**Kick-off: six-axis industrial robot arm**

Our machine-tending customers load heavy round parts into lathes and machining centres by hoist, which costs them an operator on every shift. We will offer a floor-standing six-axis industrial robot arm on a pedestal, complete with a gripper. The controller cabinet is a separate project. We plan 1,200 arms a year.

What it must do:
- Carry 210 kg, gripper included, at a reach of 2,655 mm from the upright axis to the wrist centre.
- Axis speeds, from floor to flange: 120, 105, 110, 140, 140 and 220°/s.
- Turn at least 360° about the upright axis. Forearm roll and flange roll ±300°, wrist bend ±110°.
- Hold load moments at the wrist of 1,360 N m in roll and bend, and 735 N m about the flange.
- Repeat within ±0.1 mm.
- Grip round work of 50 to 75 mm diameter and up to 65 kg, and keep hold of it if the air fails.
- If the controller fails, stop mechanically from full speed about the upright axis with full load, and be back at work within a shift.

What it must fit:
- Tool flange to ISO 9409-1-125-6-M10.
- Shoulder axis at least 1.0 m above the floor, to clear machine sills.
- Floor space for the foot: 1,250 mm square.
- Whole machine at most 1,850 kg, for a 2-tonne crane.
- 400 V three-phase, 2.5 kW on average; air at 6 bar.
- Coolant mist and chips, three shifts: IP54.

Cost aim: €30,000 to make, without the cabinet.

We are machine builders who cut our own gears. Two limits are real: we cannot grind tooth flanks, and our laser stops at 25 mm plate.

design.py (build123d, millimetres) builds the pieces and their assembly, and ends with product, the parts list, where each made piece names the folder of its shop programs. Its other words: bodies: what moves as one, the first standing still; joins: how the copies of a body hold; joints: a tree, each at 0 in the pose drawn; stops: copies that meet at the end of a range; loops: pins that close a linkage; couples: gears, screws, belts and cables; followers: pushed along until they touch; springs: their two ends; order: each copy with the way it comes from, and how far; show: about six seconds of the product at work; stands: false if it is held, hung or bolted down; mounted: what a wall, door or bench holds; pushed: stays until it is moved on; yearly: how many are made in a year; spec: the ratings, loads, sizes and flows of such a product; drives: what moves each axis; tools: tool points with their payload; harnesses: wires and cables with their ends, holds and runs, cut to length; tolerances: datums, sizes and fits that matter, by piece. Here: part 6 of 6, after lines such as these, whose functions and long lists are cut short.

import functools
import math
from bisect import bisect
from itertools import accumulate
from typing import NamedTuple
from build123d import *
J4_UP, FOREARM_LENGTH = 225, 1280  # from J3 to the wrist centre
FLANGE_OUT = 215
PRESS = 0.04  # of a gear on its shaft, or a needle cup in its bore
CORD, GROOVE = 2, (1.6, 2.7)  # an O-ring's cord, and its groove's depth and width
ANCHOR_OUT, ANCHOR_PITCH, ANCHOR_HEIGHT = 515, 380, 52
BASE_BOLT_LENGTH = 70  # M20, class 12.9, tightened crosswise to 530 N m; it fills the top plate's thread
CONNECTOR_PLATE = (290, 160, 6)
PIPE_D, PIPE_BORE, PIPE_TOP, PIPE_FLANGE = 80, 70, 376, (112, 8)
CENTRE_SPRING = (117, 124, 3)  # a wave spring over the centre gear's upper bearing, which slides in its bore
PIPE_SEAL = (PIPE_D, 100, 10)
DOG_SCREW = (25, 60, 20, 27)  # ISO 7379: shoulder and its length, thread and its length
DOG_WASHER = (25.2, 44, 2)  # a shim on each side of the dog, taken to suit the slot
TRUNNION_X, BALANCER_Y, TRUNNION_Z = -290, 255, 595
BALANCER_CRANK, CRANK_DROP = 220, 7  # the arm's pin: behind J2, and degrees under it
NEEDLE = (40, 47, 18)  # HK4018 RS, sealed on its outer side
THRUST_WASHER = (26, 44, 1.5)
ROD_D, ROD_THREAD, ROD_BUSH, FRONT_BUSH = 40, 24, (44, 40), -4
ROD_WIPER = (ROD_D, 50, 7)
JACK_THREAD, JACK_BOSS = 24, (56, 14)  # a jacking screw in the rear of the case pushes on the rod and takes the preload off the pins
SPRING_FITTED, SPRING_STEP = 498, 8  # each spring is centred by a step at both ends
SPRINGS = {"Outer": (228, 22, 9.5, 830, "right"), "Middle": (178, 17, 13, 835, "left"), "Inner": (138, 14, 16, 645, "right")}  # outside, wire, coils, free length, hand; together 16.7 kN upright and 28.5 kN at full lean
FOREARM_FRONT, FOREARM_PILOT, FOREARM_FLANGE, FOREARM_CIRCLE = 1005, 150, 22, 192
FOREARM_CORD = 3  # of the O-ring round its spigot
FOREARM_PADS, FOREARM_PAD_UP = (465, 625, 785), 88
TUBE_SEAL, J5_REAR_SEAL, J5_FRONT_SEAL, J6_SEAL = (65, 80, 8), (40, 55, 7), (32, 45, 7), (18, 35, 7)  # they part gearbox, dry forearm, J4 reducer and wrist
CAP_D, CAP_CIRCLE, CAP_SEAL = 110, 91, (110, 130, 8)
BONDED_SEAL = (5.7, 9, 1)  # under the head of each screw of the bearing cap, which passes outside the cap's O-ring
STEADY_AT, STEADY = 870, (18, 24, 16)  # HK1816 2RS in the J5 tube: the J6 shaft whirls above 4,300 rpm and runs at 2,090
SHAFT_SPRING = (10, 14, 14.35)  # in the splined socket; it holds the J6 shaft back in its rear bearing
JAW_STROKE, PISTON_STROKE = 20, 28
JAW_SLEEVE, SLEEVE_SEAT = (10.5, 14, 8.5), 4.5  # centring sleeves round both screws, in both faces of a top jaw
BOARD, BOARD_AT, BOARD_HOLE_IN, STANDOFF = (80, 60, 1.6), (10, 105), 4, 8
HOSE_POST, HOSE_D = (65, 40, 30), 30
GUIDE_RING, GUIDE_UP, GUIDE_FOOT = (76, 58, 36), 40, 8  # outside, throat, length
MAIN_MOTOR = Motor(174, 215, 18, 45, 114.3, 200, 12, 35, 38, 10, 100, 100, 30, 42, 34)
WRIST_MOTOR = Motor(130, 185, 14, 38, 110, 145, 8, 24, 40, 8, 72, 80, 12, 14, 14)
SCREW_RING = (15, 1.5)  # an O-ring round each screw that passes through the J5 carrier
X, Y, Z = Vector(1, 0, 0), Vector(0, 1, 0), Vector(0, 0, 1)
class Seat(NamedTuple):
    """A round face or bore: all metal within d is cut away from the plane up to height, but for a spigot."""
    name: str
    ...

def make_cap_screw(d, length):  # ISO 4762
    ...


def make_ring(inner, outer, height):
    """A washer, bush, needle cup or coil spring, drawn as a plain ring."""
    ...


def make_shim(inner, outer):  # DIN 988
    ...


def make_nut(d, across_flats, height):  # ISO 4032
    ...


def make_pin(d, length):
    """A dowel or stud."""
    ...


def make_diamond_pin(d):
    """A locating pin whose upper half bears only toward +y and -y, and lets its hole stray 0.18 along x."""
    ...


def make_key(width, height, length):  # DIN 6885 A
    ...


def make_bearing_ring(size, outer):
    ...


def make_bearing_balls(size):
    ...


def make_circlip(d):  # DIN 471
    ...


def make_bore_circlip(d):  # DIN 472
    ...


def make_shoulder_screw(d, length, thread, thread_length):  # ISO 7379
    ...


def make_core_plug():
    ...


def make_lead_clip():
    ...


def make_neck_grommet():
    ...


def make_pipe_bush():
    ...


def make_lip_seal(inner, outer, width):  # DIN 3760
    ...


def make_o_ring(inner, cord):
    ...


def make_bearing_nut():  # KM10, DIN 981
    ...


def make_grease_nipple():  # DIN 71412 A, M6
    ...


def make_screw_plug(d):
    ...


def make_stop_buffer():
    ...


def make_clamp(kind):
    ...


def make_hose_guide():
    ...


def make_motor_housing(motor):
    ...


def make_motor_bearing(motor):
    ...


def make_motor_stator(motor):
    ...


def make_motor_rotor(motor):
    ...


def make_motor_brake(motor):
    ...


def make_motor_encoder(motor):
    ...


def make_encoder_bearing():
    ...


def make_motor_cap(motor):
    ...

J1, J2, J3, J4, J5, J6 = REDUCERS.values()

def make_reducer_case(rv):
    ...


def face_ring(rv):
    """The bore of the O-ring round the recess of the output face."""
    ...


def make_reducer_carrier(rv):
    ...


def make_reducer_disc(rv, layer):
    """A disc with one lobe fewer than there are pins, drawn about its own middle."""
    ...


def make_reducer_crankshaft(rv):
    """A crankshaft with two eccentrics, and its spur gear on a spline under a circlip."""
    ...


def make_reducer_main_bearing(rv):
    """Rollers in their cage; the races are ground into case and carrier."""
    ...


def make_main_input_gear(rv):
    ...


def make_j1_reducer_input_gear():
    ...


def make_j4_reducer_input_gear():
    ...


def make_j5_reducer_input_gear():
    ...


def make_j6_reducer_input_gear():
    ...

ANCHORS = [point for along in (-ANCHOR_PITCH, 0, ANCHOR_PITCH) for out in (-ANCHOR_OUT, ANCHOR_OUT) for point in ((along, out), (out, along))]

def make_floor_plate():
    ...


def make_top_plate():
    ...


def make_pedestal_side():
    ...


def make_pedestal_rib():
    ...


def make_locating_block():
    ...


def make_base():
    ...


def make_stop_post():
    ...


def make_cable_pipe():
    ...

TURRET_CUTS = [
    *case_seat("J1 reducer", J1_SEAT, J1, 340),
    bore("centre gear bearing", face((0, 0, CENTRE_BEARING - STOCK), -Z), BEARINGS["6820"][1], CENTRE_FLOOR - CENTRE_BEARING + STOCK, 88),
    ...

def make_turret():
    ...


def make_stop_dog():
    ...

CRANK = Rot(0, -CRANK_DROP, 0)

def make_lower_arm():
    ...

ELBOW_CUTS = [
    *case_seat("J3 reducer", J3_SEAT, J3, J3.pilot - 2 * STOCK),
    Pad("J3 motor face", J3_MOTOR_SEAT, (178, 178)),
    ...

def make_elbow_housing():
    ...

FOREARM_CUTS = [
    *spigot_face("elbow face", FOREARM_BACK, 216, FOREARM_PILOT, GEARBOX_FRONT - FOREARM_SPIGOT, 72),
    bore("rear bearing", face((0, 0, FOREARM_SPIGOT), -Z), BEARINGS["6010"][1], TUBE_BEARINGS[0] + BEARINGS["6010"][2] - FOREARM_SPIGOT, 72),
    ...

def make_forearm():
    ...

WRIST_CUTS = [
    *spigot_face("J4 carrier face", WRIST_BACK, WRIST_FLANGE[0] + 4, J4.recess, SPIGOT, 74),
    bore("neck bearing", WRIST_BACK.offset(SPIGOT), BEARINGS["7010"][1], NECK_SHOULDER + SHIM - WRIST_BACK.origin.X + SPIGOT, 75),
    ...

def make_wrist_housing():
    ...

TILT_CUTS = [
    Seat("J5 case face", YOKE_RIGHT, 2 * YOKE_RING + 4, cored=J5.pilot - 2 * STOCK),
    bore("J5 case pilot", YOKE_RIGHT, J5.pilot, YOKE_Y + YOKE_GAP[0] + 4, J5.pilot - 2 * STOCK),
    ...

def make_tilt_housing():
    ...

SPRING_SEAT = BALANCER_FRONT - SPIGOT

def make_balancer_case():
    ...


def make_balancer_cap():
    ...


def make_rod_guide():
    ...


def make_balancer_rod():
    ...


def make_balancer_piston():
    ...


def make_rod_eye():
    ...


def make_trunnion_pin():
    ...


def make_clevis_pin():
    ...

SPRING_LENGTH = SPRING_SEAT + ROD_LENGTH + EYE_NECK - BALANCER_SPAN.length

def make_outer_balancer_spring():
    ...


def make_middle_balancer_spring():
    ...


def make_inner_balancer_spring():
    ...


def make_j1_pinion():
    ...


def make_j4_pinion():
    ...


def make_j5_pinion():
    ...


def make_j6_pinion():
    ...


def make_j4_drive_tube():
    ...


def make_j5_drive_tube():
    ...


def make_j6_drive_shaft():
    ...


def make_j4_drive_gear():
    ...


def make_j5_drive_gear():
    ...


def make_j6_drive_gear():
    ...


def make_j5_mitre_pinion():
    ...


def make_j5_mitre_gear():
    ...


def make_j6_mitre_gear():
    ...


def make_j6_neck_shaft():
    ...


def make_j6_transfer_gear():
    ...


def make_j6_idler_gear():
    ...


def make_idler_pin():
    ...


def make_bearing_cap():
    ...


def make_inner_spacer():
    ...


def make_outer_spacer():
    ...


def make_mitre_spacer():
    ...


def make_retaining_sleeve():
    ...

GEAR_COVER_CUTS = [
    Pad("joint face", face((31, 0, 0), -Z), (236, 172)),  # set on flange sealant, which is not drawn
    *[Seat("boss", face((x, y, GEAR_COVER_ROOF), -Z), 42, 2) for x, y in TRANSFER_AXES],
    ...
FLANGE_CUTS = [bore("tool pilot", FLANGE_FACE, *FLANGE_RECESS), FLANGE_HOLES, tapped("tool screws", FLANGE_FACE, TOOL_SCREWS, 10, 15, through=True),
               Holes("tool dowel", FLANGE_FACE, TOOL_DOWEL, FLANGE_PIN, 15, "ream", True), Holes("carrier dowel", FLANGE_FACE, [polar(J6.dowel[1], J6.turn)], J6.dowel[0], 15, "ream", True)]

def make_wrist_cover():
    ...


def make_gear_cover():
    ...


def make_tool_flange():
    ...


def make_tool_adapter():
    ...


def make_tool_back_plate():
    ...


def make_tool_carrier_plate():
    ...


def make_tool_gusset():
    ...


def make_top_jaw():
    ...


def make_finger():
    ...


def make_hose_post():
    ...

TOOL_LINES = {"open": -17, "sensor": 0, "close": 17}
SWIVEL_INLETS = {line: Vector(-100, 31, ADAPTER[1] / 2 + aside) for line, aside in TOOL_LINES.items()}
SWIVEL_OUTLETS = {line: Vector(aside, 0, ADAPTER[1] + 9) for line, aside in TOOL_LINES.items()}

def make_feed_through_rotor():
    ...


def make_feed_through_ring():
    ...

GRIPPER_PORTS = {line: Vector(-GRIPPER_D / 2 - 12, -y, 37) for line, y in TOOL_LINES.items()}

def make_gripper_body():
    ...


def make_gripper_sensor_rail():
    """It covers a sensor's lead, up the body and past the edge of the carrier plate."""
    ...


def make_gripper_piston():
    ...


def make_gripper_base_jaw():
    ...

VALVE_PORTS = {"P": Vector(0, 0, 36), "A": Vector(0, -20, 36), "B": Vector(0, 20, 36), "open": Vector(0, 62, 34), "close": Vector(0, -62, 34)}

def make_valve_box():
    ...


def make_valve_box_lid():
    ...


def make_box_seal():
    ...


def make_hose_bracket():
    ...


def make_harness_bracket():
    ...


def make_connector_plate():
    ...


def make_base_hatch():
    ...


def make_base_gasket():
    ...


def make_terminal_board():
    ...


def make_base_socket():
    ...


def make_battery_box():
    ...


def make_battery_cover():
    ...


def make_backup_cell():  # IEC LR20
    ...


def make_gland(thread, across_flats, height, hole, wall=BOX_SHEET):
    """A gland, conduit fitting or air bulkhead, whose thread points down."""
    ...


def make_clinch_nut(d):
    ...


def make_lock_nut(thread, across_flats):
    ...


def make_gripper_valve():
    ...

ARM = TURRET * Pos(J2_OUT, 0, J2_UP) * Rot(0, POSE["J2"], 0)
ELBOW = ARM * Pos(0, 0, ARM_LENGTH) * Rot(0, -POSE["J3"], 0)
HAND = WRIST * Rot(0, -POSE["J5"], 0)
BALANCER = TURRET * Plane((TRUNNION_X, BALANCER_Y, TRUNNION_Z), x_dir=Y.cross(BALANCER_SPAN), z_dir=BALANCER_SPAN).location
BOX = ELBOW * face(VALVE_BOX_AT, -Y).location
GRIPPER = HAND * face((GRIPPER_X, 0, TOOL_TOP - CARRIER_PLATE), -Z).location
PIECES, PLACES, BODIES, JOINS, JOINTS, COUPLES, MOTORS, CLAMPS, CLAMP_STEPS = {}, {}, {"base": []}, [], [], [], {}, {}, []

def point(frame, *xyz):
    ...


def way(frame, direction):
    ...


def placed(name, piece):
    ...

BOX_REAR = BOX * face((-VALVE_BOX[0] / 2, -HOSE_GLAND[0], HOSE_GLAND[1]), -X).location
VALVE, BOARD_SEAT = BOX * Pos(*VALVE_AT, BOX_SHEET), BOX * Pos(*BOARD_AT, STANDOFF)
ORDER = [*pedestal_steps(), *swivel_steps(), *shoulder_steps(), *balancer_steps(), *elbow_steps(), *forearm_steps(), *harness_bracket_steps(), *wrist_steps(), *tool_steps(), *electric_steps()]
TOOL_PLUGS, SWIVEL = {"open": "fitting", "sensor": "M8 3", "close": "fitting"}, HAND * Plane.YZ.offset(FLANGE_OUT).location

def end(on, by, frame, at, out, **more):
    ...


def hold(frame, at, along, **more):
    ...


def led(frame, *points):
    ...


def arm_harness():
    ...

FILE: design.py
def tool_harness():
    ends = {**{port: end("Gripper valve-1", "fitting", VALVE, VALVE_PORTS[port], Z) for port in "AB"}, "board": {"board": "Terminal board-1", "ref": "J4"},
            **{line: end("Feed through ring-1", TOOL_PLUGS[line], SWIVEL, port, Y) for line, port in SWIVEL_INLETS.items()}}
    holds = {"box": hold(BOX_REAR, (0, 0, 10), Z, by="Conduit fitting-1"), "tool": CLAMPS["tool"]}
    reserve = led(ELBOW, (60, -220, 140), (-45, -230, 160), (-35, -210, 270), (110, -160, 385), (270, -70, 410), (380, -8, 390))  # the hose slides through its guides as the wrist winds it up
    guided = led(ELBOW, *[(x + side, 0, J4_UP + FOREARM_PAD_UP + HOSE_POST[2] + GUIDE_UP) for x in FOREARM_PADS[::2] for side in (-40, 0, 40)])
    round_the_wrist = led(ELBOW, (885, -20, 380), (960, -80, 360), (1069, -135, 230), (1170, -60, 105), (1230, 90, 115)) + led(HAND, (-20, 175, -10), (30, 185, 115), (125, 150, 135), (215, 80, 128))
    runs = [["A", 140, "box"], ["B", 170, "box"], ["board", 265, *led(BOX, (-30, 80, 70), (-40, -20, 70)), "box"],
            {"via": ["box", 2700, *reserve, *guided, *round_the_wrist, "tool"], "cover": "conduit 23"},  # slack for a full turn of J4
            *[["tool", length, *led(HAND, (272 + aside / 2, -75, 112)), line] for (line, aside), length in zip(TOOL_LINES.items(), (185, 155, 180))]]
    cables = [{"kind": "PU hose 8x5", "d": 8, "from": "A", "to": "open"}, {"kind": "PU hose 8x5", "d": 8, "from": "B", "to": "close"},
              {"kind": "3x0.25 robot cable", "d": 4.4, "from": "board", "to": "sensor", "cores": [["SENSOR_24V", "1", "1", "brown", 0.02], ["0V", "2", "3", "blue", 0.02], ["GRIPPED", "3", "2", "black", 0.01]]}]
    return {"name": "Tool hose", "after": "@connector panel", "ends": ends, "holds": holds, "runs": runs, "cables": cables}


def gripper_lead(line, length):
    ends = {"rotor": end("Feed through rotor-1", TOOL_PLUGS[line], SWIVEL, SWIVEL_OUTLETS[line], Z), "gripper": end("Gripper body-1", TOOL_PLUGS[line], GRIPPER, GRIPPER_PORTS[line], Z, after="Gripper screw-1")}
    cable = {"kind": "3x0.25 robot cable", "d": 4.4, "amps": 0.02} if line == "sensor" else {"kind": "PU hose 8x5", "d": 8}
    return {"name": f"Gripper lead {line}", "after": "Adapter screw-1", "ends": ends, "runs": [["rotor", length, *led(HAND, (350, TOOL_LINES[line], -5)), "gripper"]], "cables": [{**cable, "from": "rotor", "to": "gripper"}]}


def coil_lead(net, header, return_pin, length, *points):
    return {"name": f"Valve lead {net.lower()}", "after": "@connector panel", "runs": [{"via": ["board", length, *led(BOX, *points), "coil"], "cover": "twisted"}],
            "ends": {"board": {"board": "Terminal board-1", "ref": header}, "coil": end("Gripper valve-1", "lead", VALVE, VALVE_PORTS[net.lower()], Z, row=way(VALVE, X), pitch=3)},
            "wires": [[net, "board.1", "coil.1", "AWG24 red", 0.09], ["0V", f"board.{return_pin}", "coil.2", "AWG24 black", 0.09]]}


if __name__ == "__main__":
    assembly = Compound(children=[
        *placed("Floor plate", make_floor_plate()),  # Floor plate
        *placed("Top plate", make_top_plate()),  # Top plate
        *placed("Pedestal rib", make_pedestal_rib()),  # Pedestal rib
        *placed("Pedestal side", make_pedestal_side()),  # Pedestal side
        *placed("Locating block", make_locating_block()),  # Locating block
        *placed("Block screw", make_cap_screw(10, 40)),  # Block screw
        *placed("Floor anchor", make_pin(20, ANCHOR_HEIGHT)),  # Floor anchor
        *placed("Anchor washer", make_ring(21, 37, 3)),  # Anchor washer
        *placed("Anchor nut", make_nut(20, 30, 18)),  # Anchor nut
        *placed("Base", make_base()),  # Base
        *placed("Turret", make_turret()),  # Turret
        *placed("J1 reducer case", make_reducer_case(J1)),  # J1 reducer case
        *placed("J1 reducer carrier", make_reducer_carrier(J1)),  # J1 reducer carrier
        *placed("J1 reducer main bearing", make_reducer_main_bearing(J1)),  # J1 reducer main bearing
        *placed("J1 reducer seal", make_lip_seal(J1.carrier, J1.race, J1.length // 8)),  # J1 reducer seal
        *placed("J1 reducer O ring", make_o_ring(J1.pilot - 2 * GROOVE[0], CORD)),  # J1 reducer O ring
        *placed("J1 reducer face O ring", make_o_ring(face_ring(J1), CORD)),  # J1 reducer face O ring
        *placed("J1 reducer crankshaft", make_reducer_crankshaft(J1)),  # J1 reducer crankshaft
        *placed("J1 reducer disc A", make_reducer_disc(J1, 0)),  # J1 reducer disc A
        *placed("J1 reducer disc B", make_reducer_disc(J1, 1)),  # J1 reducer disc B
        *placed("J1 reducer input gear", make_j1_reducer_input_gear()),  # J1 reducer input gear
        *placed("Bearing 6820 outer ring", make_bearing_ring("6820", outer=True)),  # Bearing 6820 outer ring
        *placed("Bearing 6820 balls", make_bearing_balls("6820")),  # Bearing 6820 balls
        *placed("Bearing 6820 inner ring", make_bearing_ring("6820", outer=False)),  # Bearing 6820 inner ring
        *placed("Centre gear wave spring", make_ring(*CENTRE_SPRING)),  # Centre gear wave spring
        *placed("J1 reducer input bearing", make_ring(100.05, 125, 13)),  # J1 reducer input bearing
        *placed("J1 case screw", make_cap_screw(12, 80)),  # J1 case screw
        *placed("Diamond pin 10", make_diamond_pin(10)),  # Diamond pin 10
        *placed("J1 carrier screw", make_cap_screw(16, 50)),  # J1 carrier screw
        *placed("Cable pipe", make_cable_pipe()),  # Cable pipe
        *placed("Spigot O ring", make_o_ring(PIPE_D - 2 * GROOVE[0], CORD)),  # Spigot O ring
        *placed("Pipe screw", make_cap_screw(6, 20)),  # Pipe screw
        *placed("Grease plug M10", make_screw_plug(10)),  # Grease plug M10
        *placed("Grease plug M16", make_screw_plug(16)),  # Grease plug M16
        *placed("Harness clamp", make_clamp("Harness clamp")),  # Harness clamp
        *placed("Clamp screw", make_cap_screw(6, 65)),  # Clamp screw
        *placed("Base washer", make_ring(21, 37, 3)),  # Base washer
        *placed("Base bolt", make_cap_screw(20, BASE_BOLT_LENGTH)),  # Base bolt
        *placed("Pipe seal", make_lip_seal(*PIPE_SEAL)),  # Pipe seal
        *placed("Pipe bush", make_pipe_bush()),  # Pipe bush
        *placed("Stop dog", make_stop_dog()),  # Stop dog
        *placed("Dog washer", make_ring(*DOG_WASHER)),  # Dog washer
        *placed("Dog screw", make_shoulder_screw(*DOG_SCREW)),  # Dog screw
        *placed("Stop post", make_stop_post()),  # Stop post
        *placed("Stop post bolt", make_cap_screw(20, 55)),  # Stop post bolt
        *placed("Blanking screw", make_cap_screw(10, 16)),  # Blanking screw
        *placed("Neck grommet", make_neck_grommet()),  # Neck grommet
        *placed("Main motor rotor", make_motor_rotor(MAIN_MOTOR)),  # Main motor rotor
        *placed("Main motor stator", make_motor_stator(MAIN_MOTOR)),  # Main motor stator
        *placed("Main motor housing", make_motor_housing(MAIN_MOTOR)),  # Main motor housing
        *placed("Main motor cap", make_motor_cap(MAIN_MOTOR)),  # Main motor cap
        *placed("Main motor brake", make_motor_brake(MAIN_MOTOR)),  # Main motor brake
        *placed("Main motor encoder", make_motor_encoder(MAIN_MOTOR)),  # Main motor encoder
        *placed("Main motor bearing", make_motor_bearing(MAIN_MOTOR)),  # Main motor bearing
        *placed("Main encoder bearing", make_encoder_bearing()),  # Main encoder bearing
        *placed("Main motor O ring", make_o_ring(MAIN_MOTOR.pilot - 2 * GROOVE[0], CORD)),  # Main motor O ring
        *placed("J1 pinion", make_j1_pinion()),  # J1 pinion
        *placed("Pinion washer 44", make_ring(9, 44, 3)),  # Pinion washer 44
        *placed("J1 pinion screw with thread lock", make_cap_screw(8, 130)),  # J1 pinion screw with thread lock
        *placed("Motor screw M12", make_cap_screw(12, 35)),  # Motor screw M12
        *placed("Grease nipple", make_grease_nipple()),  # Grease nipple
        *placed("Stop buffer", make_stop_buffer()),  # Stop buffer
        *placed("J2 reducer case", make_reducer_case(J2)),  # J2 reducer case
        *placed("J2 reducer carrier", make_reducer_carrier(J2)),  # J2 reducer carrier
        *placed("J2 reducer main bearing", make_reducer_main_bearing(J2)),  # J2 reducer main bearing
        *placed("J2 reducer seal", make_lip_seal(J2.carrier, J2.race, J2.length // 8)),  # J2 reducer seal
        *placed("J2 reducer O ring", make_o_ring(J2.pilot - 2 * GROOVE[0], CORD)),  # J2 reducer O ring
        *placed("J2 reducer face O ring", make_o_ring(face_ring(J2), CORD)),  # J2 reducer face O ring
        *placed("J2 reducer crankshaft", make_reducer_crankshaft(J2)),  # J2 reducer crankshaft
        *placed("J2 reducer disc A", make_reducer_disc(J2, 0)),  # J2 reducer disc A
        *placed("J2 reducer disc B", make_reducer_disc(J2, 1)),  # J2 reducer disc B
        *placed("J2 reducer input gear", make_main_input_gear(J2)),  # J2 reducer input gear
        *placed("J2 case screw", make_cap_screw(12, 90)),  # J2 case screw
        *placed("Input gear screw", make_cap_screw(8, 40)),  # Input gear screw
        *placed("Lower arm", make_lower_arm()),  # Lower arm
        *placed("Core plug", make_core_plug()),  # Core plug
        *placed("J2 carrier screw", make_cap_screw(16, 60)),  # J2 carrier screw
        *placed("Arm clamp", make_clamp("Arm clamp")),  # Arm clamp
        *placed("Balancer case", make_balancer_case()),  # Balancer case
        *placed("Balancer cap", make_balancer_cap()),  # Balancer cap
        *placed("Balancer rod", make_balancer_rod()),  # Balancer rod
        *placed("Rod eye", make_rod_eye()),  # Rod eye
        *placed("Needle bearing", make_ring(NEEDLE[0] + 0.03, *NEEDLE[1:])),  # Needle bearing
        *placed("Thrust washer", make_ring(*THRUST_WASHER)),  # Thrust washer
        *placed("Balancer piston", make_balancer_piston()),  # Balancer piston
        *placed("Piston nut", make_nut(ROD_THREAD, 36, 21.5)),  # Piston nut
        *placed("Outer balancer spring", make_outer_balancer_spring()),  # Outer balancer spring
        *placed("Middle balancer spring", make_middle_balancer_spring()),  # Middle balancer spring
        *placed("Inner balancer spring", make_inner_balancer_spring()),  # Inner balancer spring
        *placed("Balancer cap screw", make_cap_screw(8, 35)),  # Balancer cap screw
        *placed("Rod bush", make_ring(ROD_D, ROD_BUSH[0] + 2 * PRESS, ROD_BUSH[1])),  # Rod bush
        *placed("Rod guide", make_rod_guide()),  # Rod guide
        *placed("Rod wiper", make_lip_seal(*ROD_WIPER)),  # Rod wiper
        *placed("Rod guide screw", make_cap_screw(8, 40)),  # Rod guide screw
        *placed("Jack plug", make_screw_plug(JACK_THREAD)),  # Jack plug
        *placed("Trunnion pin", make_trunnion_pin()),  # Trunnion pin
        *placed("Pivot screw", make_cap_screw(8, 25)),  # Pivot screw
        *placed("Clevis pin", make_clevis_pin()),  # Clevis pin
        *placed("Elbow housing", make_elbow_housing()),  # Elbow housing
        *placed("J3 reducer case", make_reducer_case(J3)),  # J3 reducer case
        *placed("J3 reducer carrier", make_reducer_carrier(J3)),  # J3 reducer carrier
        *placed("J3 reducer main bearing", make_reducer_main_bearing(J3)),  # J3 reducer main bearing
        *placed("J3 reducer seal", make_lip_seal(J3.carrier, J3.race, J3.length // 8)),  # J3 reducer seal
        *placed("J3 reducer O ring", make_o_ring(J3.pilot - 2 * GROOVE[0], CORD)),  # J3 reducer O ring
        *placed("J3 reducer face O ring", make_o_ring(face_ring(J3), CORD)),  # J3 reducer face O ring
        *placed("J3 reducer crankshaft", make_reducer_crankshaft(J3)),  # J3 reducer crankshaft
        *placed("J3 reducer disc A", make_reducer_disc(J3, 0)),  # J3 reducer disc A
        *placed("J3 reducer disc B", make_reducer_disc(J3, 1)),  # J3 reducer disc B
        *placed("J3 reducer input gear", make_main_input_gear(J3)),  # J3 reducer input gear
        *placed("J3 case screw", make_cap_screw(10, 70)),  # J3 case screw
        *placed("J3 carrier screw", make_cap_screw(12, 50)),  # J3 carrier screw
        *placed("Harness bracket", make_harness_bracket()),  # Harness bracket
        *placed("Harness bracket screw", make_cap_screw(8, 20)),  # Harness bracket screw
        *placed("Lead clamp", make_clamp("Lead clamp")),  # Lead clamp
        *placed("Lead clip", make_lead_clip()),  # Lead clip
        *placed("Clip screw", make_cap_screw(8, 12)),  # Clip screw
        *placed("Forearm", make_forearm()),  # Forearm
        *placed("J4 reducer case", make_reducer_case(J4)),  # J4 reducer case
        *placed("J4 reducer carrier", make_reducer_carrier(J4)),  # J4 reducer carrier
        *placed("J4 reducer main bearing", make_reducer_main_bearing(J4)),  # J4 reducer main bearing
        *placed("J4 reducer seal", make_lip_seal(J4.carrier, J4.race, J4.length // 8)),  # J4 reducer seal
        *placed("J4 reducer O ring", make_o_ring(J4.pilot - 2 * GROOVE[0], CORD)),  # J4 reducer O ring
        *placed("J4 reducer face O ring", make_o_ring(face_ring(J4), CORD)),  # J4 reducer face O ring
        *placed("J4 reducer crankshaft", make_reducer_crankshaft(J4)),  # J4 reducer crankshaft
        *placed("J4 reducer disc A", make_reducer_disc(J4, 0)),  # J4 reducer disc A
        *placed("J4 reducer disc B", make_reducer_disc(J4, 1)),  # J4 reducer disc B
        *placed("J4 reducer input gear", make_j4_reducer_input_gear()),  # J4 reducer input gear
        *placed("J4 drive tube", make_j4_drive_tube()),  # J4 drive tube
        *placed("J5 drive tube", make_j5_drive_tube()),  # J5 drive tube
        *placed("J6 drive shaft", make_j6_drive_shaft()),  # J6 drive shaft
        *placed("J4 drive gear", make_j4_drive_gear()),  # J4 drive gear
        *placed("J5 drive gear", make_j5_drive_gear()),  # J5 drive gear
        *placed("J6 drive gear", make_j6_drive_gear()),  # J6 drive gear
        *placed("Bearing 6010 outer ring", make_bearing_ring("6010", outer=True)),  # Bearing 6010 outer ring
        *placed("Bearing 6010 balls", make_bearing_balls("6010")),  # Bearing 6010 balls
        *placed("Bearing 6010 inner ring", make_bearing_ring("6010", outer=False)),  # Bearing 6010 inner ring
        *placed("Key 8x5x40", make_key(8, 5, 40)),  # Key 8x5x40
        *placed("Key 8x5x22", make_key(8, 5, 22)),  # Key 8x5x22
        *placed("J4 case screw", make_cap_screw(8, 40)),  # J4 case screw
        *placed("Diamond pin 6", make_diamond_pin(6)),  # Diamond pin 6
        *placed("Bearing 6006 outer ring", make_bearing_ring("6006", outer=True)),  # Bearing 6006 outer ring
        *placed("Bearing 6006 balls", make_bearing_balls("6006")),  # Bearing 6006 balls
        *placed("Bearing 6006 inner ring", make_bearing_ring("6006", outer=False)),  # Bearing 6006 inner ring
        *placed("Key 6x4x20", make_key(6, 4, 20)),  # Key 6x4x20
        *placed("Steady bearing", make_ring(STEADY[0] + 0.03, STEADY[1] + PRESS, STEADY[2])),  # Steady bearing
        *placed("Shaft spring", make_ring(*SHAFT_SPRING)),  # Shaft spring
        *placed("Tube seal", make_lip_seal(*TUBE_SEAL)),  # Tube seal
        *placed("J5 rear seal", make_lip_seal(*J5_REAR_SEAL)),  # J5 rear seal
        *placed("J5 front seal", make_lip_seal(*J5_FRONT_SEAL)),  # J5 front seal
        *placed("J6 seal", make_lip_seal(*J6_SEAL)),  # J6 seal
        *placed("Bore circlip 80", make_bore_circlip(80)),  # Bore circlip 80
        *placed("Bore circlip 55", make_bore_circlip(55)),  # Bore circlip 55
        *placed("Bore circlip 32", make_bore_circlip(32)),  # Bore circlip 32
        *placed("Key 5x5x14", make_key(5, 5, 14)),  # Key 5x5x14
        *placed("Bearing 6002 outer ring", make_bearing_ring("6002", outer=True)),  # Bearing 6002 outer ring
        *placed("Bearing 6002 balls", make_bearing_balls("6002")),  # Bearing 6002 balls
        *placed("Bearing 6002 inner ring", make_bearing_ring("6002", outer=False)),  # Bearing 6002 inner ring
        *placed("Wrist motor rotor", make_motor_rotor(WRIST_MOTOR)),  # Wrist motor rotor
        *placed("Wrist motor stator", make_motor_stator(WRIST_MOTOR)),  # Wrist motor stator
        *placed("Wrist motor housing", make_motor_housing(WRIST_MOTOR)),  # Wrist motor housing
        *placed("Wrist motor cap", make_motor_cap(WRIST_MOTOR)),  # Wrist motor cap
        *placed("Wrist motor brake", make_motor_brake(WRIST_MOTOR)),  # Wrist motor brake
        *placed("Wrist motor encoder", make_motor_encoder(WRIST_MOTOR)),  # Wrist motor encoder
        *placed("Wrist motor bearing", make_motor_bearing(WRIST_MOTOR)),  # Wrist motor bearing
        *placed("Wrist encoder bearing", make_encoder_bearing()),  # Wrist encoder bearing
        *placed("Wrist motor O ring", make_o_ring(WRIST_MOTOR.pilot - 2 * GROOVE[0], CORD)),  # Wrist motor O ring
        *placed("J4 pinion", make_j4_pinion()),  # J4 pinion
        *placed("Pinion washer 34", make_ring(9, 34, 3)),  # Pinion washer 34
        *placed("J4 pinion screw with thread lock", make_cap_screw(8, 80)),  # J4 pinion screw with thread lock
        *placed("Motor screw M8", make_cap_screw(8, 25)),  # Motor screw M8
        *placed("J5 pinion", make_j5_pinion()),  # J5 pinion
        *placed("J5 pinion screw with thread lock", make_cap_screw(8, 50)),  # J5 pinion screw with thread lock
        *placed("J6 pinion", make_j6_pinion()),  # J6 pinion
        *placed("J6 pinion screw with thread lock", make_cap_screw(8, 30)),  # J6 pinion screw with thread lock
        *placed("Forearm O ring", make_o_ring(FOREARM_PILOT, FOREARM_CORD)),  # Forearm O ring
        *placed("Forearm screw", make_cap_screw(12, 40)),  # Forearm screw
        *placed("Wrist housing", make_wrist_housing()),  # Wrist housing
        *placed("Tilt housing", make_tilt_housing()),  # Tilt housing
        *placed("J5 reducer case", make_reducer_case(J5)),  # J5 reducer case
        *placed("J5 reducer carrier", make_reducer_carrier(J5)),  # J5 reducer carrier
        *placed("J5 reducer main bearing", make_reducer_main_bearing(J5)),  # J5 reducer main bearing
        *placed("J5 reducer seal", make_lip_seal(J5.carrier, J5.race, J5.length // 8)),  # J5 reducer seal
        *placed("J5 reducer O ring", make_o_ring(J5.pilot - 2 * GROOVE[0], CORD)),  # J5 reducer O ring
        *placed("J5 reducer face O ring", make_o_ring(face_ring(J5), CORD)),  # J5 reducer face O ring
        *placed("J5 reducer crankshaft", make_reducer_crankshaft(J5)),  # J5 reducer crankshaft
        *placed("J5 reducer disc A", make_reducer_disc(J5, 0)),  # J5 reducer disc A
        *placed("J5 reducer disc B", make_reducer_disc(J5, 1)),  # J5 reducer disc B
        *placed("J6 reducer case", make_reducer_case(J6)),  # J6 reducer case
        *placed("J6 reducer carrier", make_reducer_carrier(J6)),  # J6 reducer carrier
        *placed("J6 reducer main bearing", make_reducer_main_bearing(J6)),  # J6 reducer main bearing
        *placed("J6 reducer seal", make_lip_seal(J6.carrier, J6.race, J6.length // 8)),  # J6 reducer seal
        *placed("J6 reducer O ring", make_o_ring(J6.pilot - 2 * GROOVE[0], CORD)),  # J6 reducer O ring
        *placed("J6 reducer face O ring", make_o_ring(face_ring(J6), CORD)),  # J6 reducer face O ring
        *placed("J6 reducer crankshaft", make_reducer_crankshaft(J6)),  # J6 reducer crankshaft
        *placed("J6 reducer disc A", make_reducer_disc(J6, 0)),  # J6 reducer disc A
        *placed("J6 reducer disc B", make_reducer_disc(J6, 1)),  # J6 reducer disc B
        *placed("J5 reducer input gear", make_j5_reducer_input_gear()),  # J5 reducer input gear
        *placed("J6 reducer input gear", make_j6_reducer_input_gear()),  # J6 reducer input gear
        *placed("Bearing 6805 outer ring", make_bearing_ring("6805", outer=True)),  # Bearing 6805 outer ring
        *placed("Bearing 6805 balls", make_bearing_balls("6805")),  # Bearing 6805 balls
        *placed("Bearing 6805 inner ring", make_bearing_ring("6805", outer=False)),  # Bearing 6805 inner ring
        *placed("Bearing 6904 outer ring", make_bearing_ring("6904", outer=True)),  # Bearing 6904 outer ring
        *placed("Bearing 6904 balls", make_bearing_balls("6904")),  # Bearing 6904 balls
        *placed("Bearing 6904 inner ring", make_bearing_ring("6904", outer=False)),  # Bearing 6904 inner ring
        *placed("Circlip 20", make_circlip(20)),  # Circlip 20
        *placed("J5 mitre pinion", make_j5_mitre_pinion()),  # J5 mitre pinion
        *placed("J5 mitre gear", make_j5_mitre_gear()),  # J5 mitre gear
        *placed("J6 mitre gear", make_j6_mitre_gear()),  # J6 mitre gear
        *placed("J6 transfer gear", make_j6_transfer_gear()),  # J6 transfer gear
        *placed("J6 idler gear", make_j6_idler_gear()),  # J6 idler gear
        *placed("J6 neck shaft", make_j6_neck_shaft()),  # J6 neck shaft
        *placed("Bearing 6902 outer ring", make_bearing_ring("6902", outer=True)),  # Bearing 6902 outer ring
        *placed("Bearing 6902 balls", make_bearing_balls("6902")),  # Bearing 6902 balls
        *placed("Bearing 6902 inner ring", make_bearing_ring("6902", outer=False)),  # Bearing 6902 inner ring
        *placed("Key 4x4x8", make_key(4, 4, 8)),  # Key 4x4x8
        *placed("Key 5x5x10", make_key(5, 5, 10)),  # Key 5x5x10
        *placed("Mitre spacer", make_mitre_spacer()),  # Mitre spacer
        *placed("Bearing cap", make_bearing_cap()),  # Bearing cap
        *placed("Gear cover", make_gear_cover()),  # Gear cover
        *placed("Idler pin", make_idler_pin()),  # Idler pin
        *placed("Inner spacer", make_inner_spacer()),  # Inner spacer
        *placed("Outer spacer", make_outer_spacer()),  # Outer spacer
        *placed("Bearing 7010 outer ring", make_bearing_ring("7010", outer=True)),  # Bearing 7010 outer ring
        *placed("Bearing 7010 balls", make_bearing_balls("7010")),  # Bearing 7010 balls
        *placed("Bearing 7010 inner ring", make_bearing_ring("7010", outer=False)),  # Bearing 7010 inner ring
        *placed("Shim 80", make_shim(63, 80)),  # Shim 80
        *placed("Shim 47", make_shim(37, 47)),  # Shim 47
        *placed("Shim 32", make_shim(22, 32)),  # Shim 32
        *placed("Bearing nut", make_bearing_nut()),  # Bearing nut
        *placed("Idler screw with thread lock", make_cap_screw(6, 12)),  # Idler screw with thread lock
        *placed("Circlip 15", make_circlip(15)),  # Circlip 15
        *placed("Bearing 6005 outer ring", make_bearing_ring("6005", outer=True)),  # Bearing 6005 outer ring
        *placed("Bearing 6005 balls", make_bearing_balls("6005")),  # Bearing 6005 balls
        *placed("Bearing 6005 inner ring", make_bearing_ring("6005", outer=False)),  # Bearing 6005 inner ring
        *placed("J5 carrier screw", make_cap_screw(12, 70)),  # J5 carrier screw
        *placed("Carrier O ring", make_o_ring(*SCREW_RING)),  # Carrier O ring
        *placed("J5 case screw", make_cap_screw(8, 35)),  # J5 case screw
        *placed("Wrist cover", make_wrist_cover()),  # Wrist cover
        *placed("Wrist cover screw", make_cap_screw(5, 35)),  # Wrist cover screw
        *placed("Retaining sleeve", make_retaining_sleeve()),  # Retaining sleeve
        *placed("Bonded seal", make_ring(*BONDED_SEAL)),  # Bonded seal
        *placed("Bearing cap screw", make_cap_screw(5, 20)),  # Bearing cap screw
        *placed("Cap seal", make_lip_seal(*CAP_SEAL)),  # Cap seal
        *placed("Bearing 6821 outer ring", make_bearing_ring("6821", outer=True)),  # Bearing 6821 outer ring
        *placed("Bearing 6821 balls", make_bearing_balls("6821")),  # Bearing 6821 balls
        *placed("Bearing 6821 inner ring", make_bearing_ring("6821", outer=False)),  # Bearing 6821 inner ring
        *placed("Dowel 6", make_pin(6, 12)),  # Dowel 6
        *placed("Gear cover screw", make_cap_screw(5, 35)),  # Gear cover screw
        *placed("J6 case screw", make_cap_screw(6, 50)),  # J6 case screw
        *placed("Tool flange", make_tool_flange()),  # Tool flange
        *placed("Flange screw", make_cap_screw(8, 20)),  # Flange screw
        *placed("J4 carrier screw", make_cap_screw(10, 40)),  # J4 carrier screw
        *placed("Gripper body", make_gripper_body()),  # Gripper body
        *placed("Gripper piston", make_gripper_piston()),  # Gripper piston
        *placed("Gripper base jaw", make_gripper_base_jaw()),  # Gripper base jaw
        *placed("Gripper sensor rail", make_gripper_sensor_rail()),  # Gripper sensor rail
        *placed("Rail screw", make_cap_screw(4, 16)),  # Rail screw
        *placed("Centring sleeve", make_ring(*JAW_SLEEVE)),  # Centring sleeve
        *placed("Dowel 10", make_pin(10, 20)),  # Dowel 10
        *placed("Top jaw", make_top_jaw()),  # Top jaw
        *placed("Finger", make_finger()),  # Finger
        *placed("Jaw screw", make_cap_screw(10, 120)),  # Jaw screw
        *placed("Feed through rotor", make_feed_through_rotor()),  # Feed through rotor
        *placed("Feed through ring", make_feed_through_ring()),  # Feed through ring
        *placed("Adapter screw", make_cap_screw(10, 30)),  # Adapter screw
        *placed("Tool adapter", make_tool_adapter()),  # Tool adapter
        *placed("Tool gusset", make_tool_gusset()),  # Tool gusset
        *placed("Gusset screw", make_cap_screw(8, 30)),  # Gusset screw
        *placed("Tool back plate", make_tool_back_plate()),  # Tool back plate
        *placed("Tool carrier plate", make_tool_carrier_plate()),  # Tool carrier plate
        *placed("Tool plate screw", make_cap_screw(10, 45)),  # Tool plate screw
        *placed("Gusset back screw", make_cap_screw(6, 40)),  # Gusset back screw
        *placed("Gripper screw", make_cap_screw(10, 35)),  # Gripper screw
        *placed("Hose bracket", make_hose_bracket()),  # Hose bracket
        *placed("Bracket screw", make_cap_screw(6, 16)),  # Bracket screw
        *placed("Hose clamp", make_clamp("Hose clamp")),  # Hose clamp
        *placed("Valve box", make_valve_box()),  # Valve box
        *placed("Hose post", make_hose_post()),  # Hose post
        *placed("Post screw", make_cap_screw(8, 30)),  # Post screw
        *placed("Hose guide", make_hose_guide()),  # Hose guide
        *placed("Guide screw", make_cap_screw(6, 20)),  # Guide screw
        *placed("Connector plate", make_connector_plate()),  # Connector plate
        *placed("Base socket", make_base_socket()),  # Base socket
        *placed("Battery box", make_battery_box()),  # Battery box
        *placed("Panel screw", make_cap_screw(4, 10)),  # Panel screw
        *placed("Air inlet", make_gland(16, 19, 16, 6, CONNECTOR_PLATE[2])),  # Air inlet
        *placed("Lock nut M16", make_lock_nut(16, 19)),  # Lock nut M16
        *placed("Earth screw", make_cap_screw(6, 8)),  # Earth screw
        *placed("Clinch nut M3", make_clinch_nut(3)),  # Clinch nut M3
        *placed("Clinch nut M4", make_clinch_nut(4)),  # Clinch nut M4
        *placed("Box screw", make_cap_screw(6, 12)),  # Box screw
        *placed("Board standoff", make_ring(3, 4.2, STANDOFF)),  # Board standoff
        *placed("Terminal board", make_terminal_board()),  # Terminal board
        *placed("Board screw", make_cap_screw(3, 6)),  # Board screw
        *placed("Gripper valve", make_gripper_valve()),  # Gripper valve
        *placed("Valve screw", make_cap_screw(3, 25)),  # Valve screw
        *placed("Cable gland", make_gland(20, 24, 22, 12.5)),  # Cable gland
        *placed("Lock nut M20", make_lock_nut(20, 24)),  # Lock nut M20
        *placed("Vent plug", make_gland(20, 24, 14, 0)),  # Vent plug
        *placed("Conduit fitting", make_gland(40, 48, 30, HOSE_D)),  # Conduit fitting
        *placed("Lock nut M40", make_lock_nut(40, 46)),  # Lock nut M40
        *placed("Base gasket", make_base_gasket()),  # Base gasket
        *placed("Base hatch", make_base_hatch()),  # Base hatch
        *placed("Cover screw", make_cap_screw(6, 16)),  # Cover screw

        *placed("Backup cell", make_backup_cell()),  # Backup cell
        *placed("Battery cover", make_battery_cover()),  # Battery cover
        *placed("Battery cover screw", make_cap_screw(4, 16)),  # Battery cover screw
        *placed("Box seal", make_box_seal()),  # Box seal
        *placed("Valve box lid", make_valve_box_lid()),  # Valve box lid
        *placed("Lid screw", make_cap_screw(4, 8)),  # Lid screw
    ])

RATINGS = {"J1": (4500, 9800, 120), "J2": (5900, 12250, 105), "J3": (5500, 9300, 110), "J4": (1360, 3000, 140), "J5": (1360, 3000, 140), "J6": (735, 1500, 220)}  # rated and peak N m, degrees a second
# Weight and payload ask up to 11,800 N m of J2. The balancer leaves 5,550 at the worst lean, and the brake holds 1.8 times that.
# The wrist's ratings are the load moments allowed at rest, as such robots are rated; a reducer's life goes by the mean torque of the cycle.
TURNS_WITH = {"J5": {"with": "J4"}, "J6": {"with": "J5"}}  # the J6 motor turns with J4 as well
FITTED = {"Turret": (TURRET_CUTS, 0.08), "Elbow housing": (ELBOW_CUTS, 0.07), "Forearm": (FOREARM_CUTS, 0.1), "Wrist housing": (WRIST_CUTS, 0.05),
          "Tilt housing": (TILT_CUTS, 0.05), "Gear cover": (GEAR_COVER_CUTS, 0.05), "Tool flange": (FLANGE_CUTS, 0.05)}


def close_fits(features, zone):
    """Pilots and bearing seats are gauged to H7 and spigots to h7; they lie within a zone that holds the gears' centres."""
    seats = [seat for seat in features if isinstance(seat, Seat) and seat.mouth and (seat.spigot or seat.name.endswith(("pilot", "bearing")))]
    return [{"at": point(seat.plane.location, 0, 0, 2), "d": seat.spigot or seat.d, "size": "h7" if seat.spigot else "H7", "position": zone} for seat in seats]


def stages_to(joint):
    """How many couples lie between a driven axis and this joint."""
    return next((1 + stages_to(couple["drive"]) for couple in COUPLES if couple["follows"] == joint), 0)


product = {
    "name": "Six-axis industrial robot arm on a pedestal",
    "yearly": 1200,
    "pieces": PIECES,
    "bodies": BODIES,
    "joins": JOINS,
    "joints": JOINTS,
    "couples": sorted(COUPLES, key=lambda couple: stages_to(couple["follows"])),
    "loops": [{"between": ["balancer rod", "lower arm"], "at": point(ARM * CRANK, -BALANCER_CRANK, BALANCER_Y, 0), "axis": way(ARM, Y)}],
    "springs": [{"copy": f"{which} balancer spring-1", "from": ["balancer rod", point(BALANCER, 0, 0, SPRING_SEAT + k * SPRING_STEP - SPRING_LENGTH)],
                 "to": ["balancer", point(BALANCER, 0, 0, SPRING_SEAT + k * SPRING_STEP)]} for k, which in enumerate(SPRINGS)],
    "followers": [{"joint": "stop dog", "between": ["Stop dog-1", "Stop post-1"], "pushed": True}],
    "stops": [{"joint": "grip", "at": end, "between": ["Gripper piston-1", "Gripper body-1"]} for end in (0, PISTON_STROKE)],
    "drives": [*[{"joint": axis, "by": MOTORS[axis]["by"], "rated": rated, "peak": peak, "speed": speed, "brake": True, **TURNS_WITH.get(axis, {})} for axis, (rated, peak, speed) in RATINGS.items()],
               {"joint": "grip", "by": ["Gripper body-1", "Gripper piston-1"], "rated": 7800, "peak": 7800, "speed": 40}],
    "tools": [{"on": "Tool flange-1", "at": point(HAND, FLANGE_OUT, 0, 0), "payload_kg": 210}],  # the gripper counts toward it; by friction its jaws hold work of some 75 kg three times over
    "harnesses": [arm_harness(), tool_harness(), *map(gripper_lead, TOOL_LINES, (205, 155, 205)), coil_lead("OPEN", "J2", 2, 60), coil_lead("CLOSE", "J3", 3, 215, (-20, 40, 45), (-20, -55, 45))],
    "order": ORDER,
    "tolerances": {name: {"general": "ISO 2768-mK", "features": close_fits(*fitted)} for name, fitted in FITTED.items()},
    "show": [{"move": {"grip": PISTON_STROKE, "J2": 25, "J3": 20, "J5": 5}, "seconds": 1.2},
             {"move": {"J2": 38, "J3": 18, "J5": 20}, "seconds": 0.8},
             {"move": {"grip": 0}, "seconds": 0.7},
             {"move": {"J1": -100, "J2": 0, "J3": 35, "J5": -35}, "seconds": 1.4},
             {"move": {"J1": -190, "J2": 35, "J3": 60, "J4": 90, "J5": -15, "J6": -180}, "seconds": 1.6},
             {"move": {"grip": PISTON_STROKE}, "seconds": 0.7},
             {"move": {"J1": 0, "J2": 0, "J3": 0, "J4": 0, "J5": 0, "J6": 0, "grip": 0}, "seconds": 2.4}],
    "stands": False,
    "mounted": ["Floor plate-1", *[f"Floor anchor-{k + 1}" for k in range(len(ANCHORS))]],
    "spec": {"grams": 1090000 + 450000 + 50000,
             "volts": 400, "watts": 2500, "ip": 54, "mates": [["Tool flange-1", "PCD 125"]]},
}
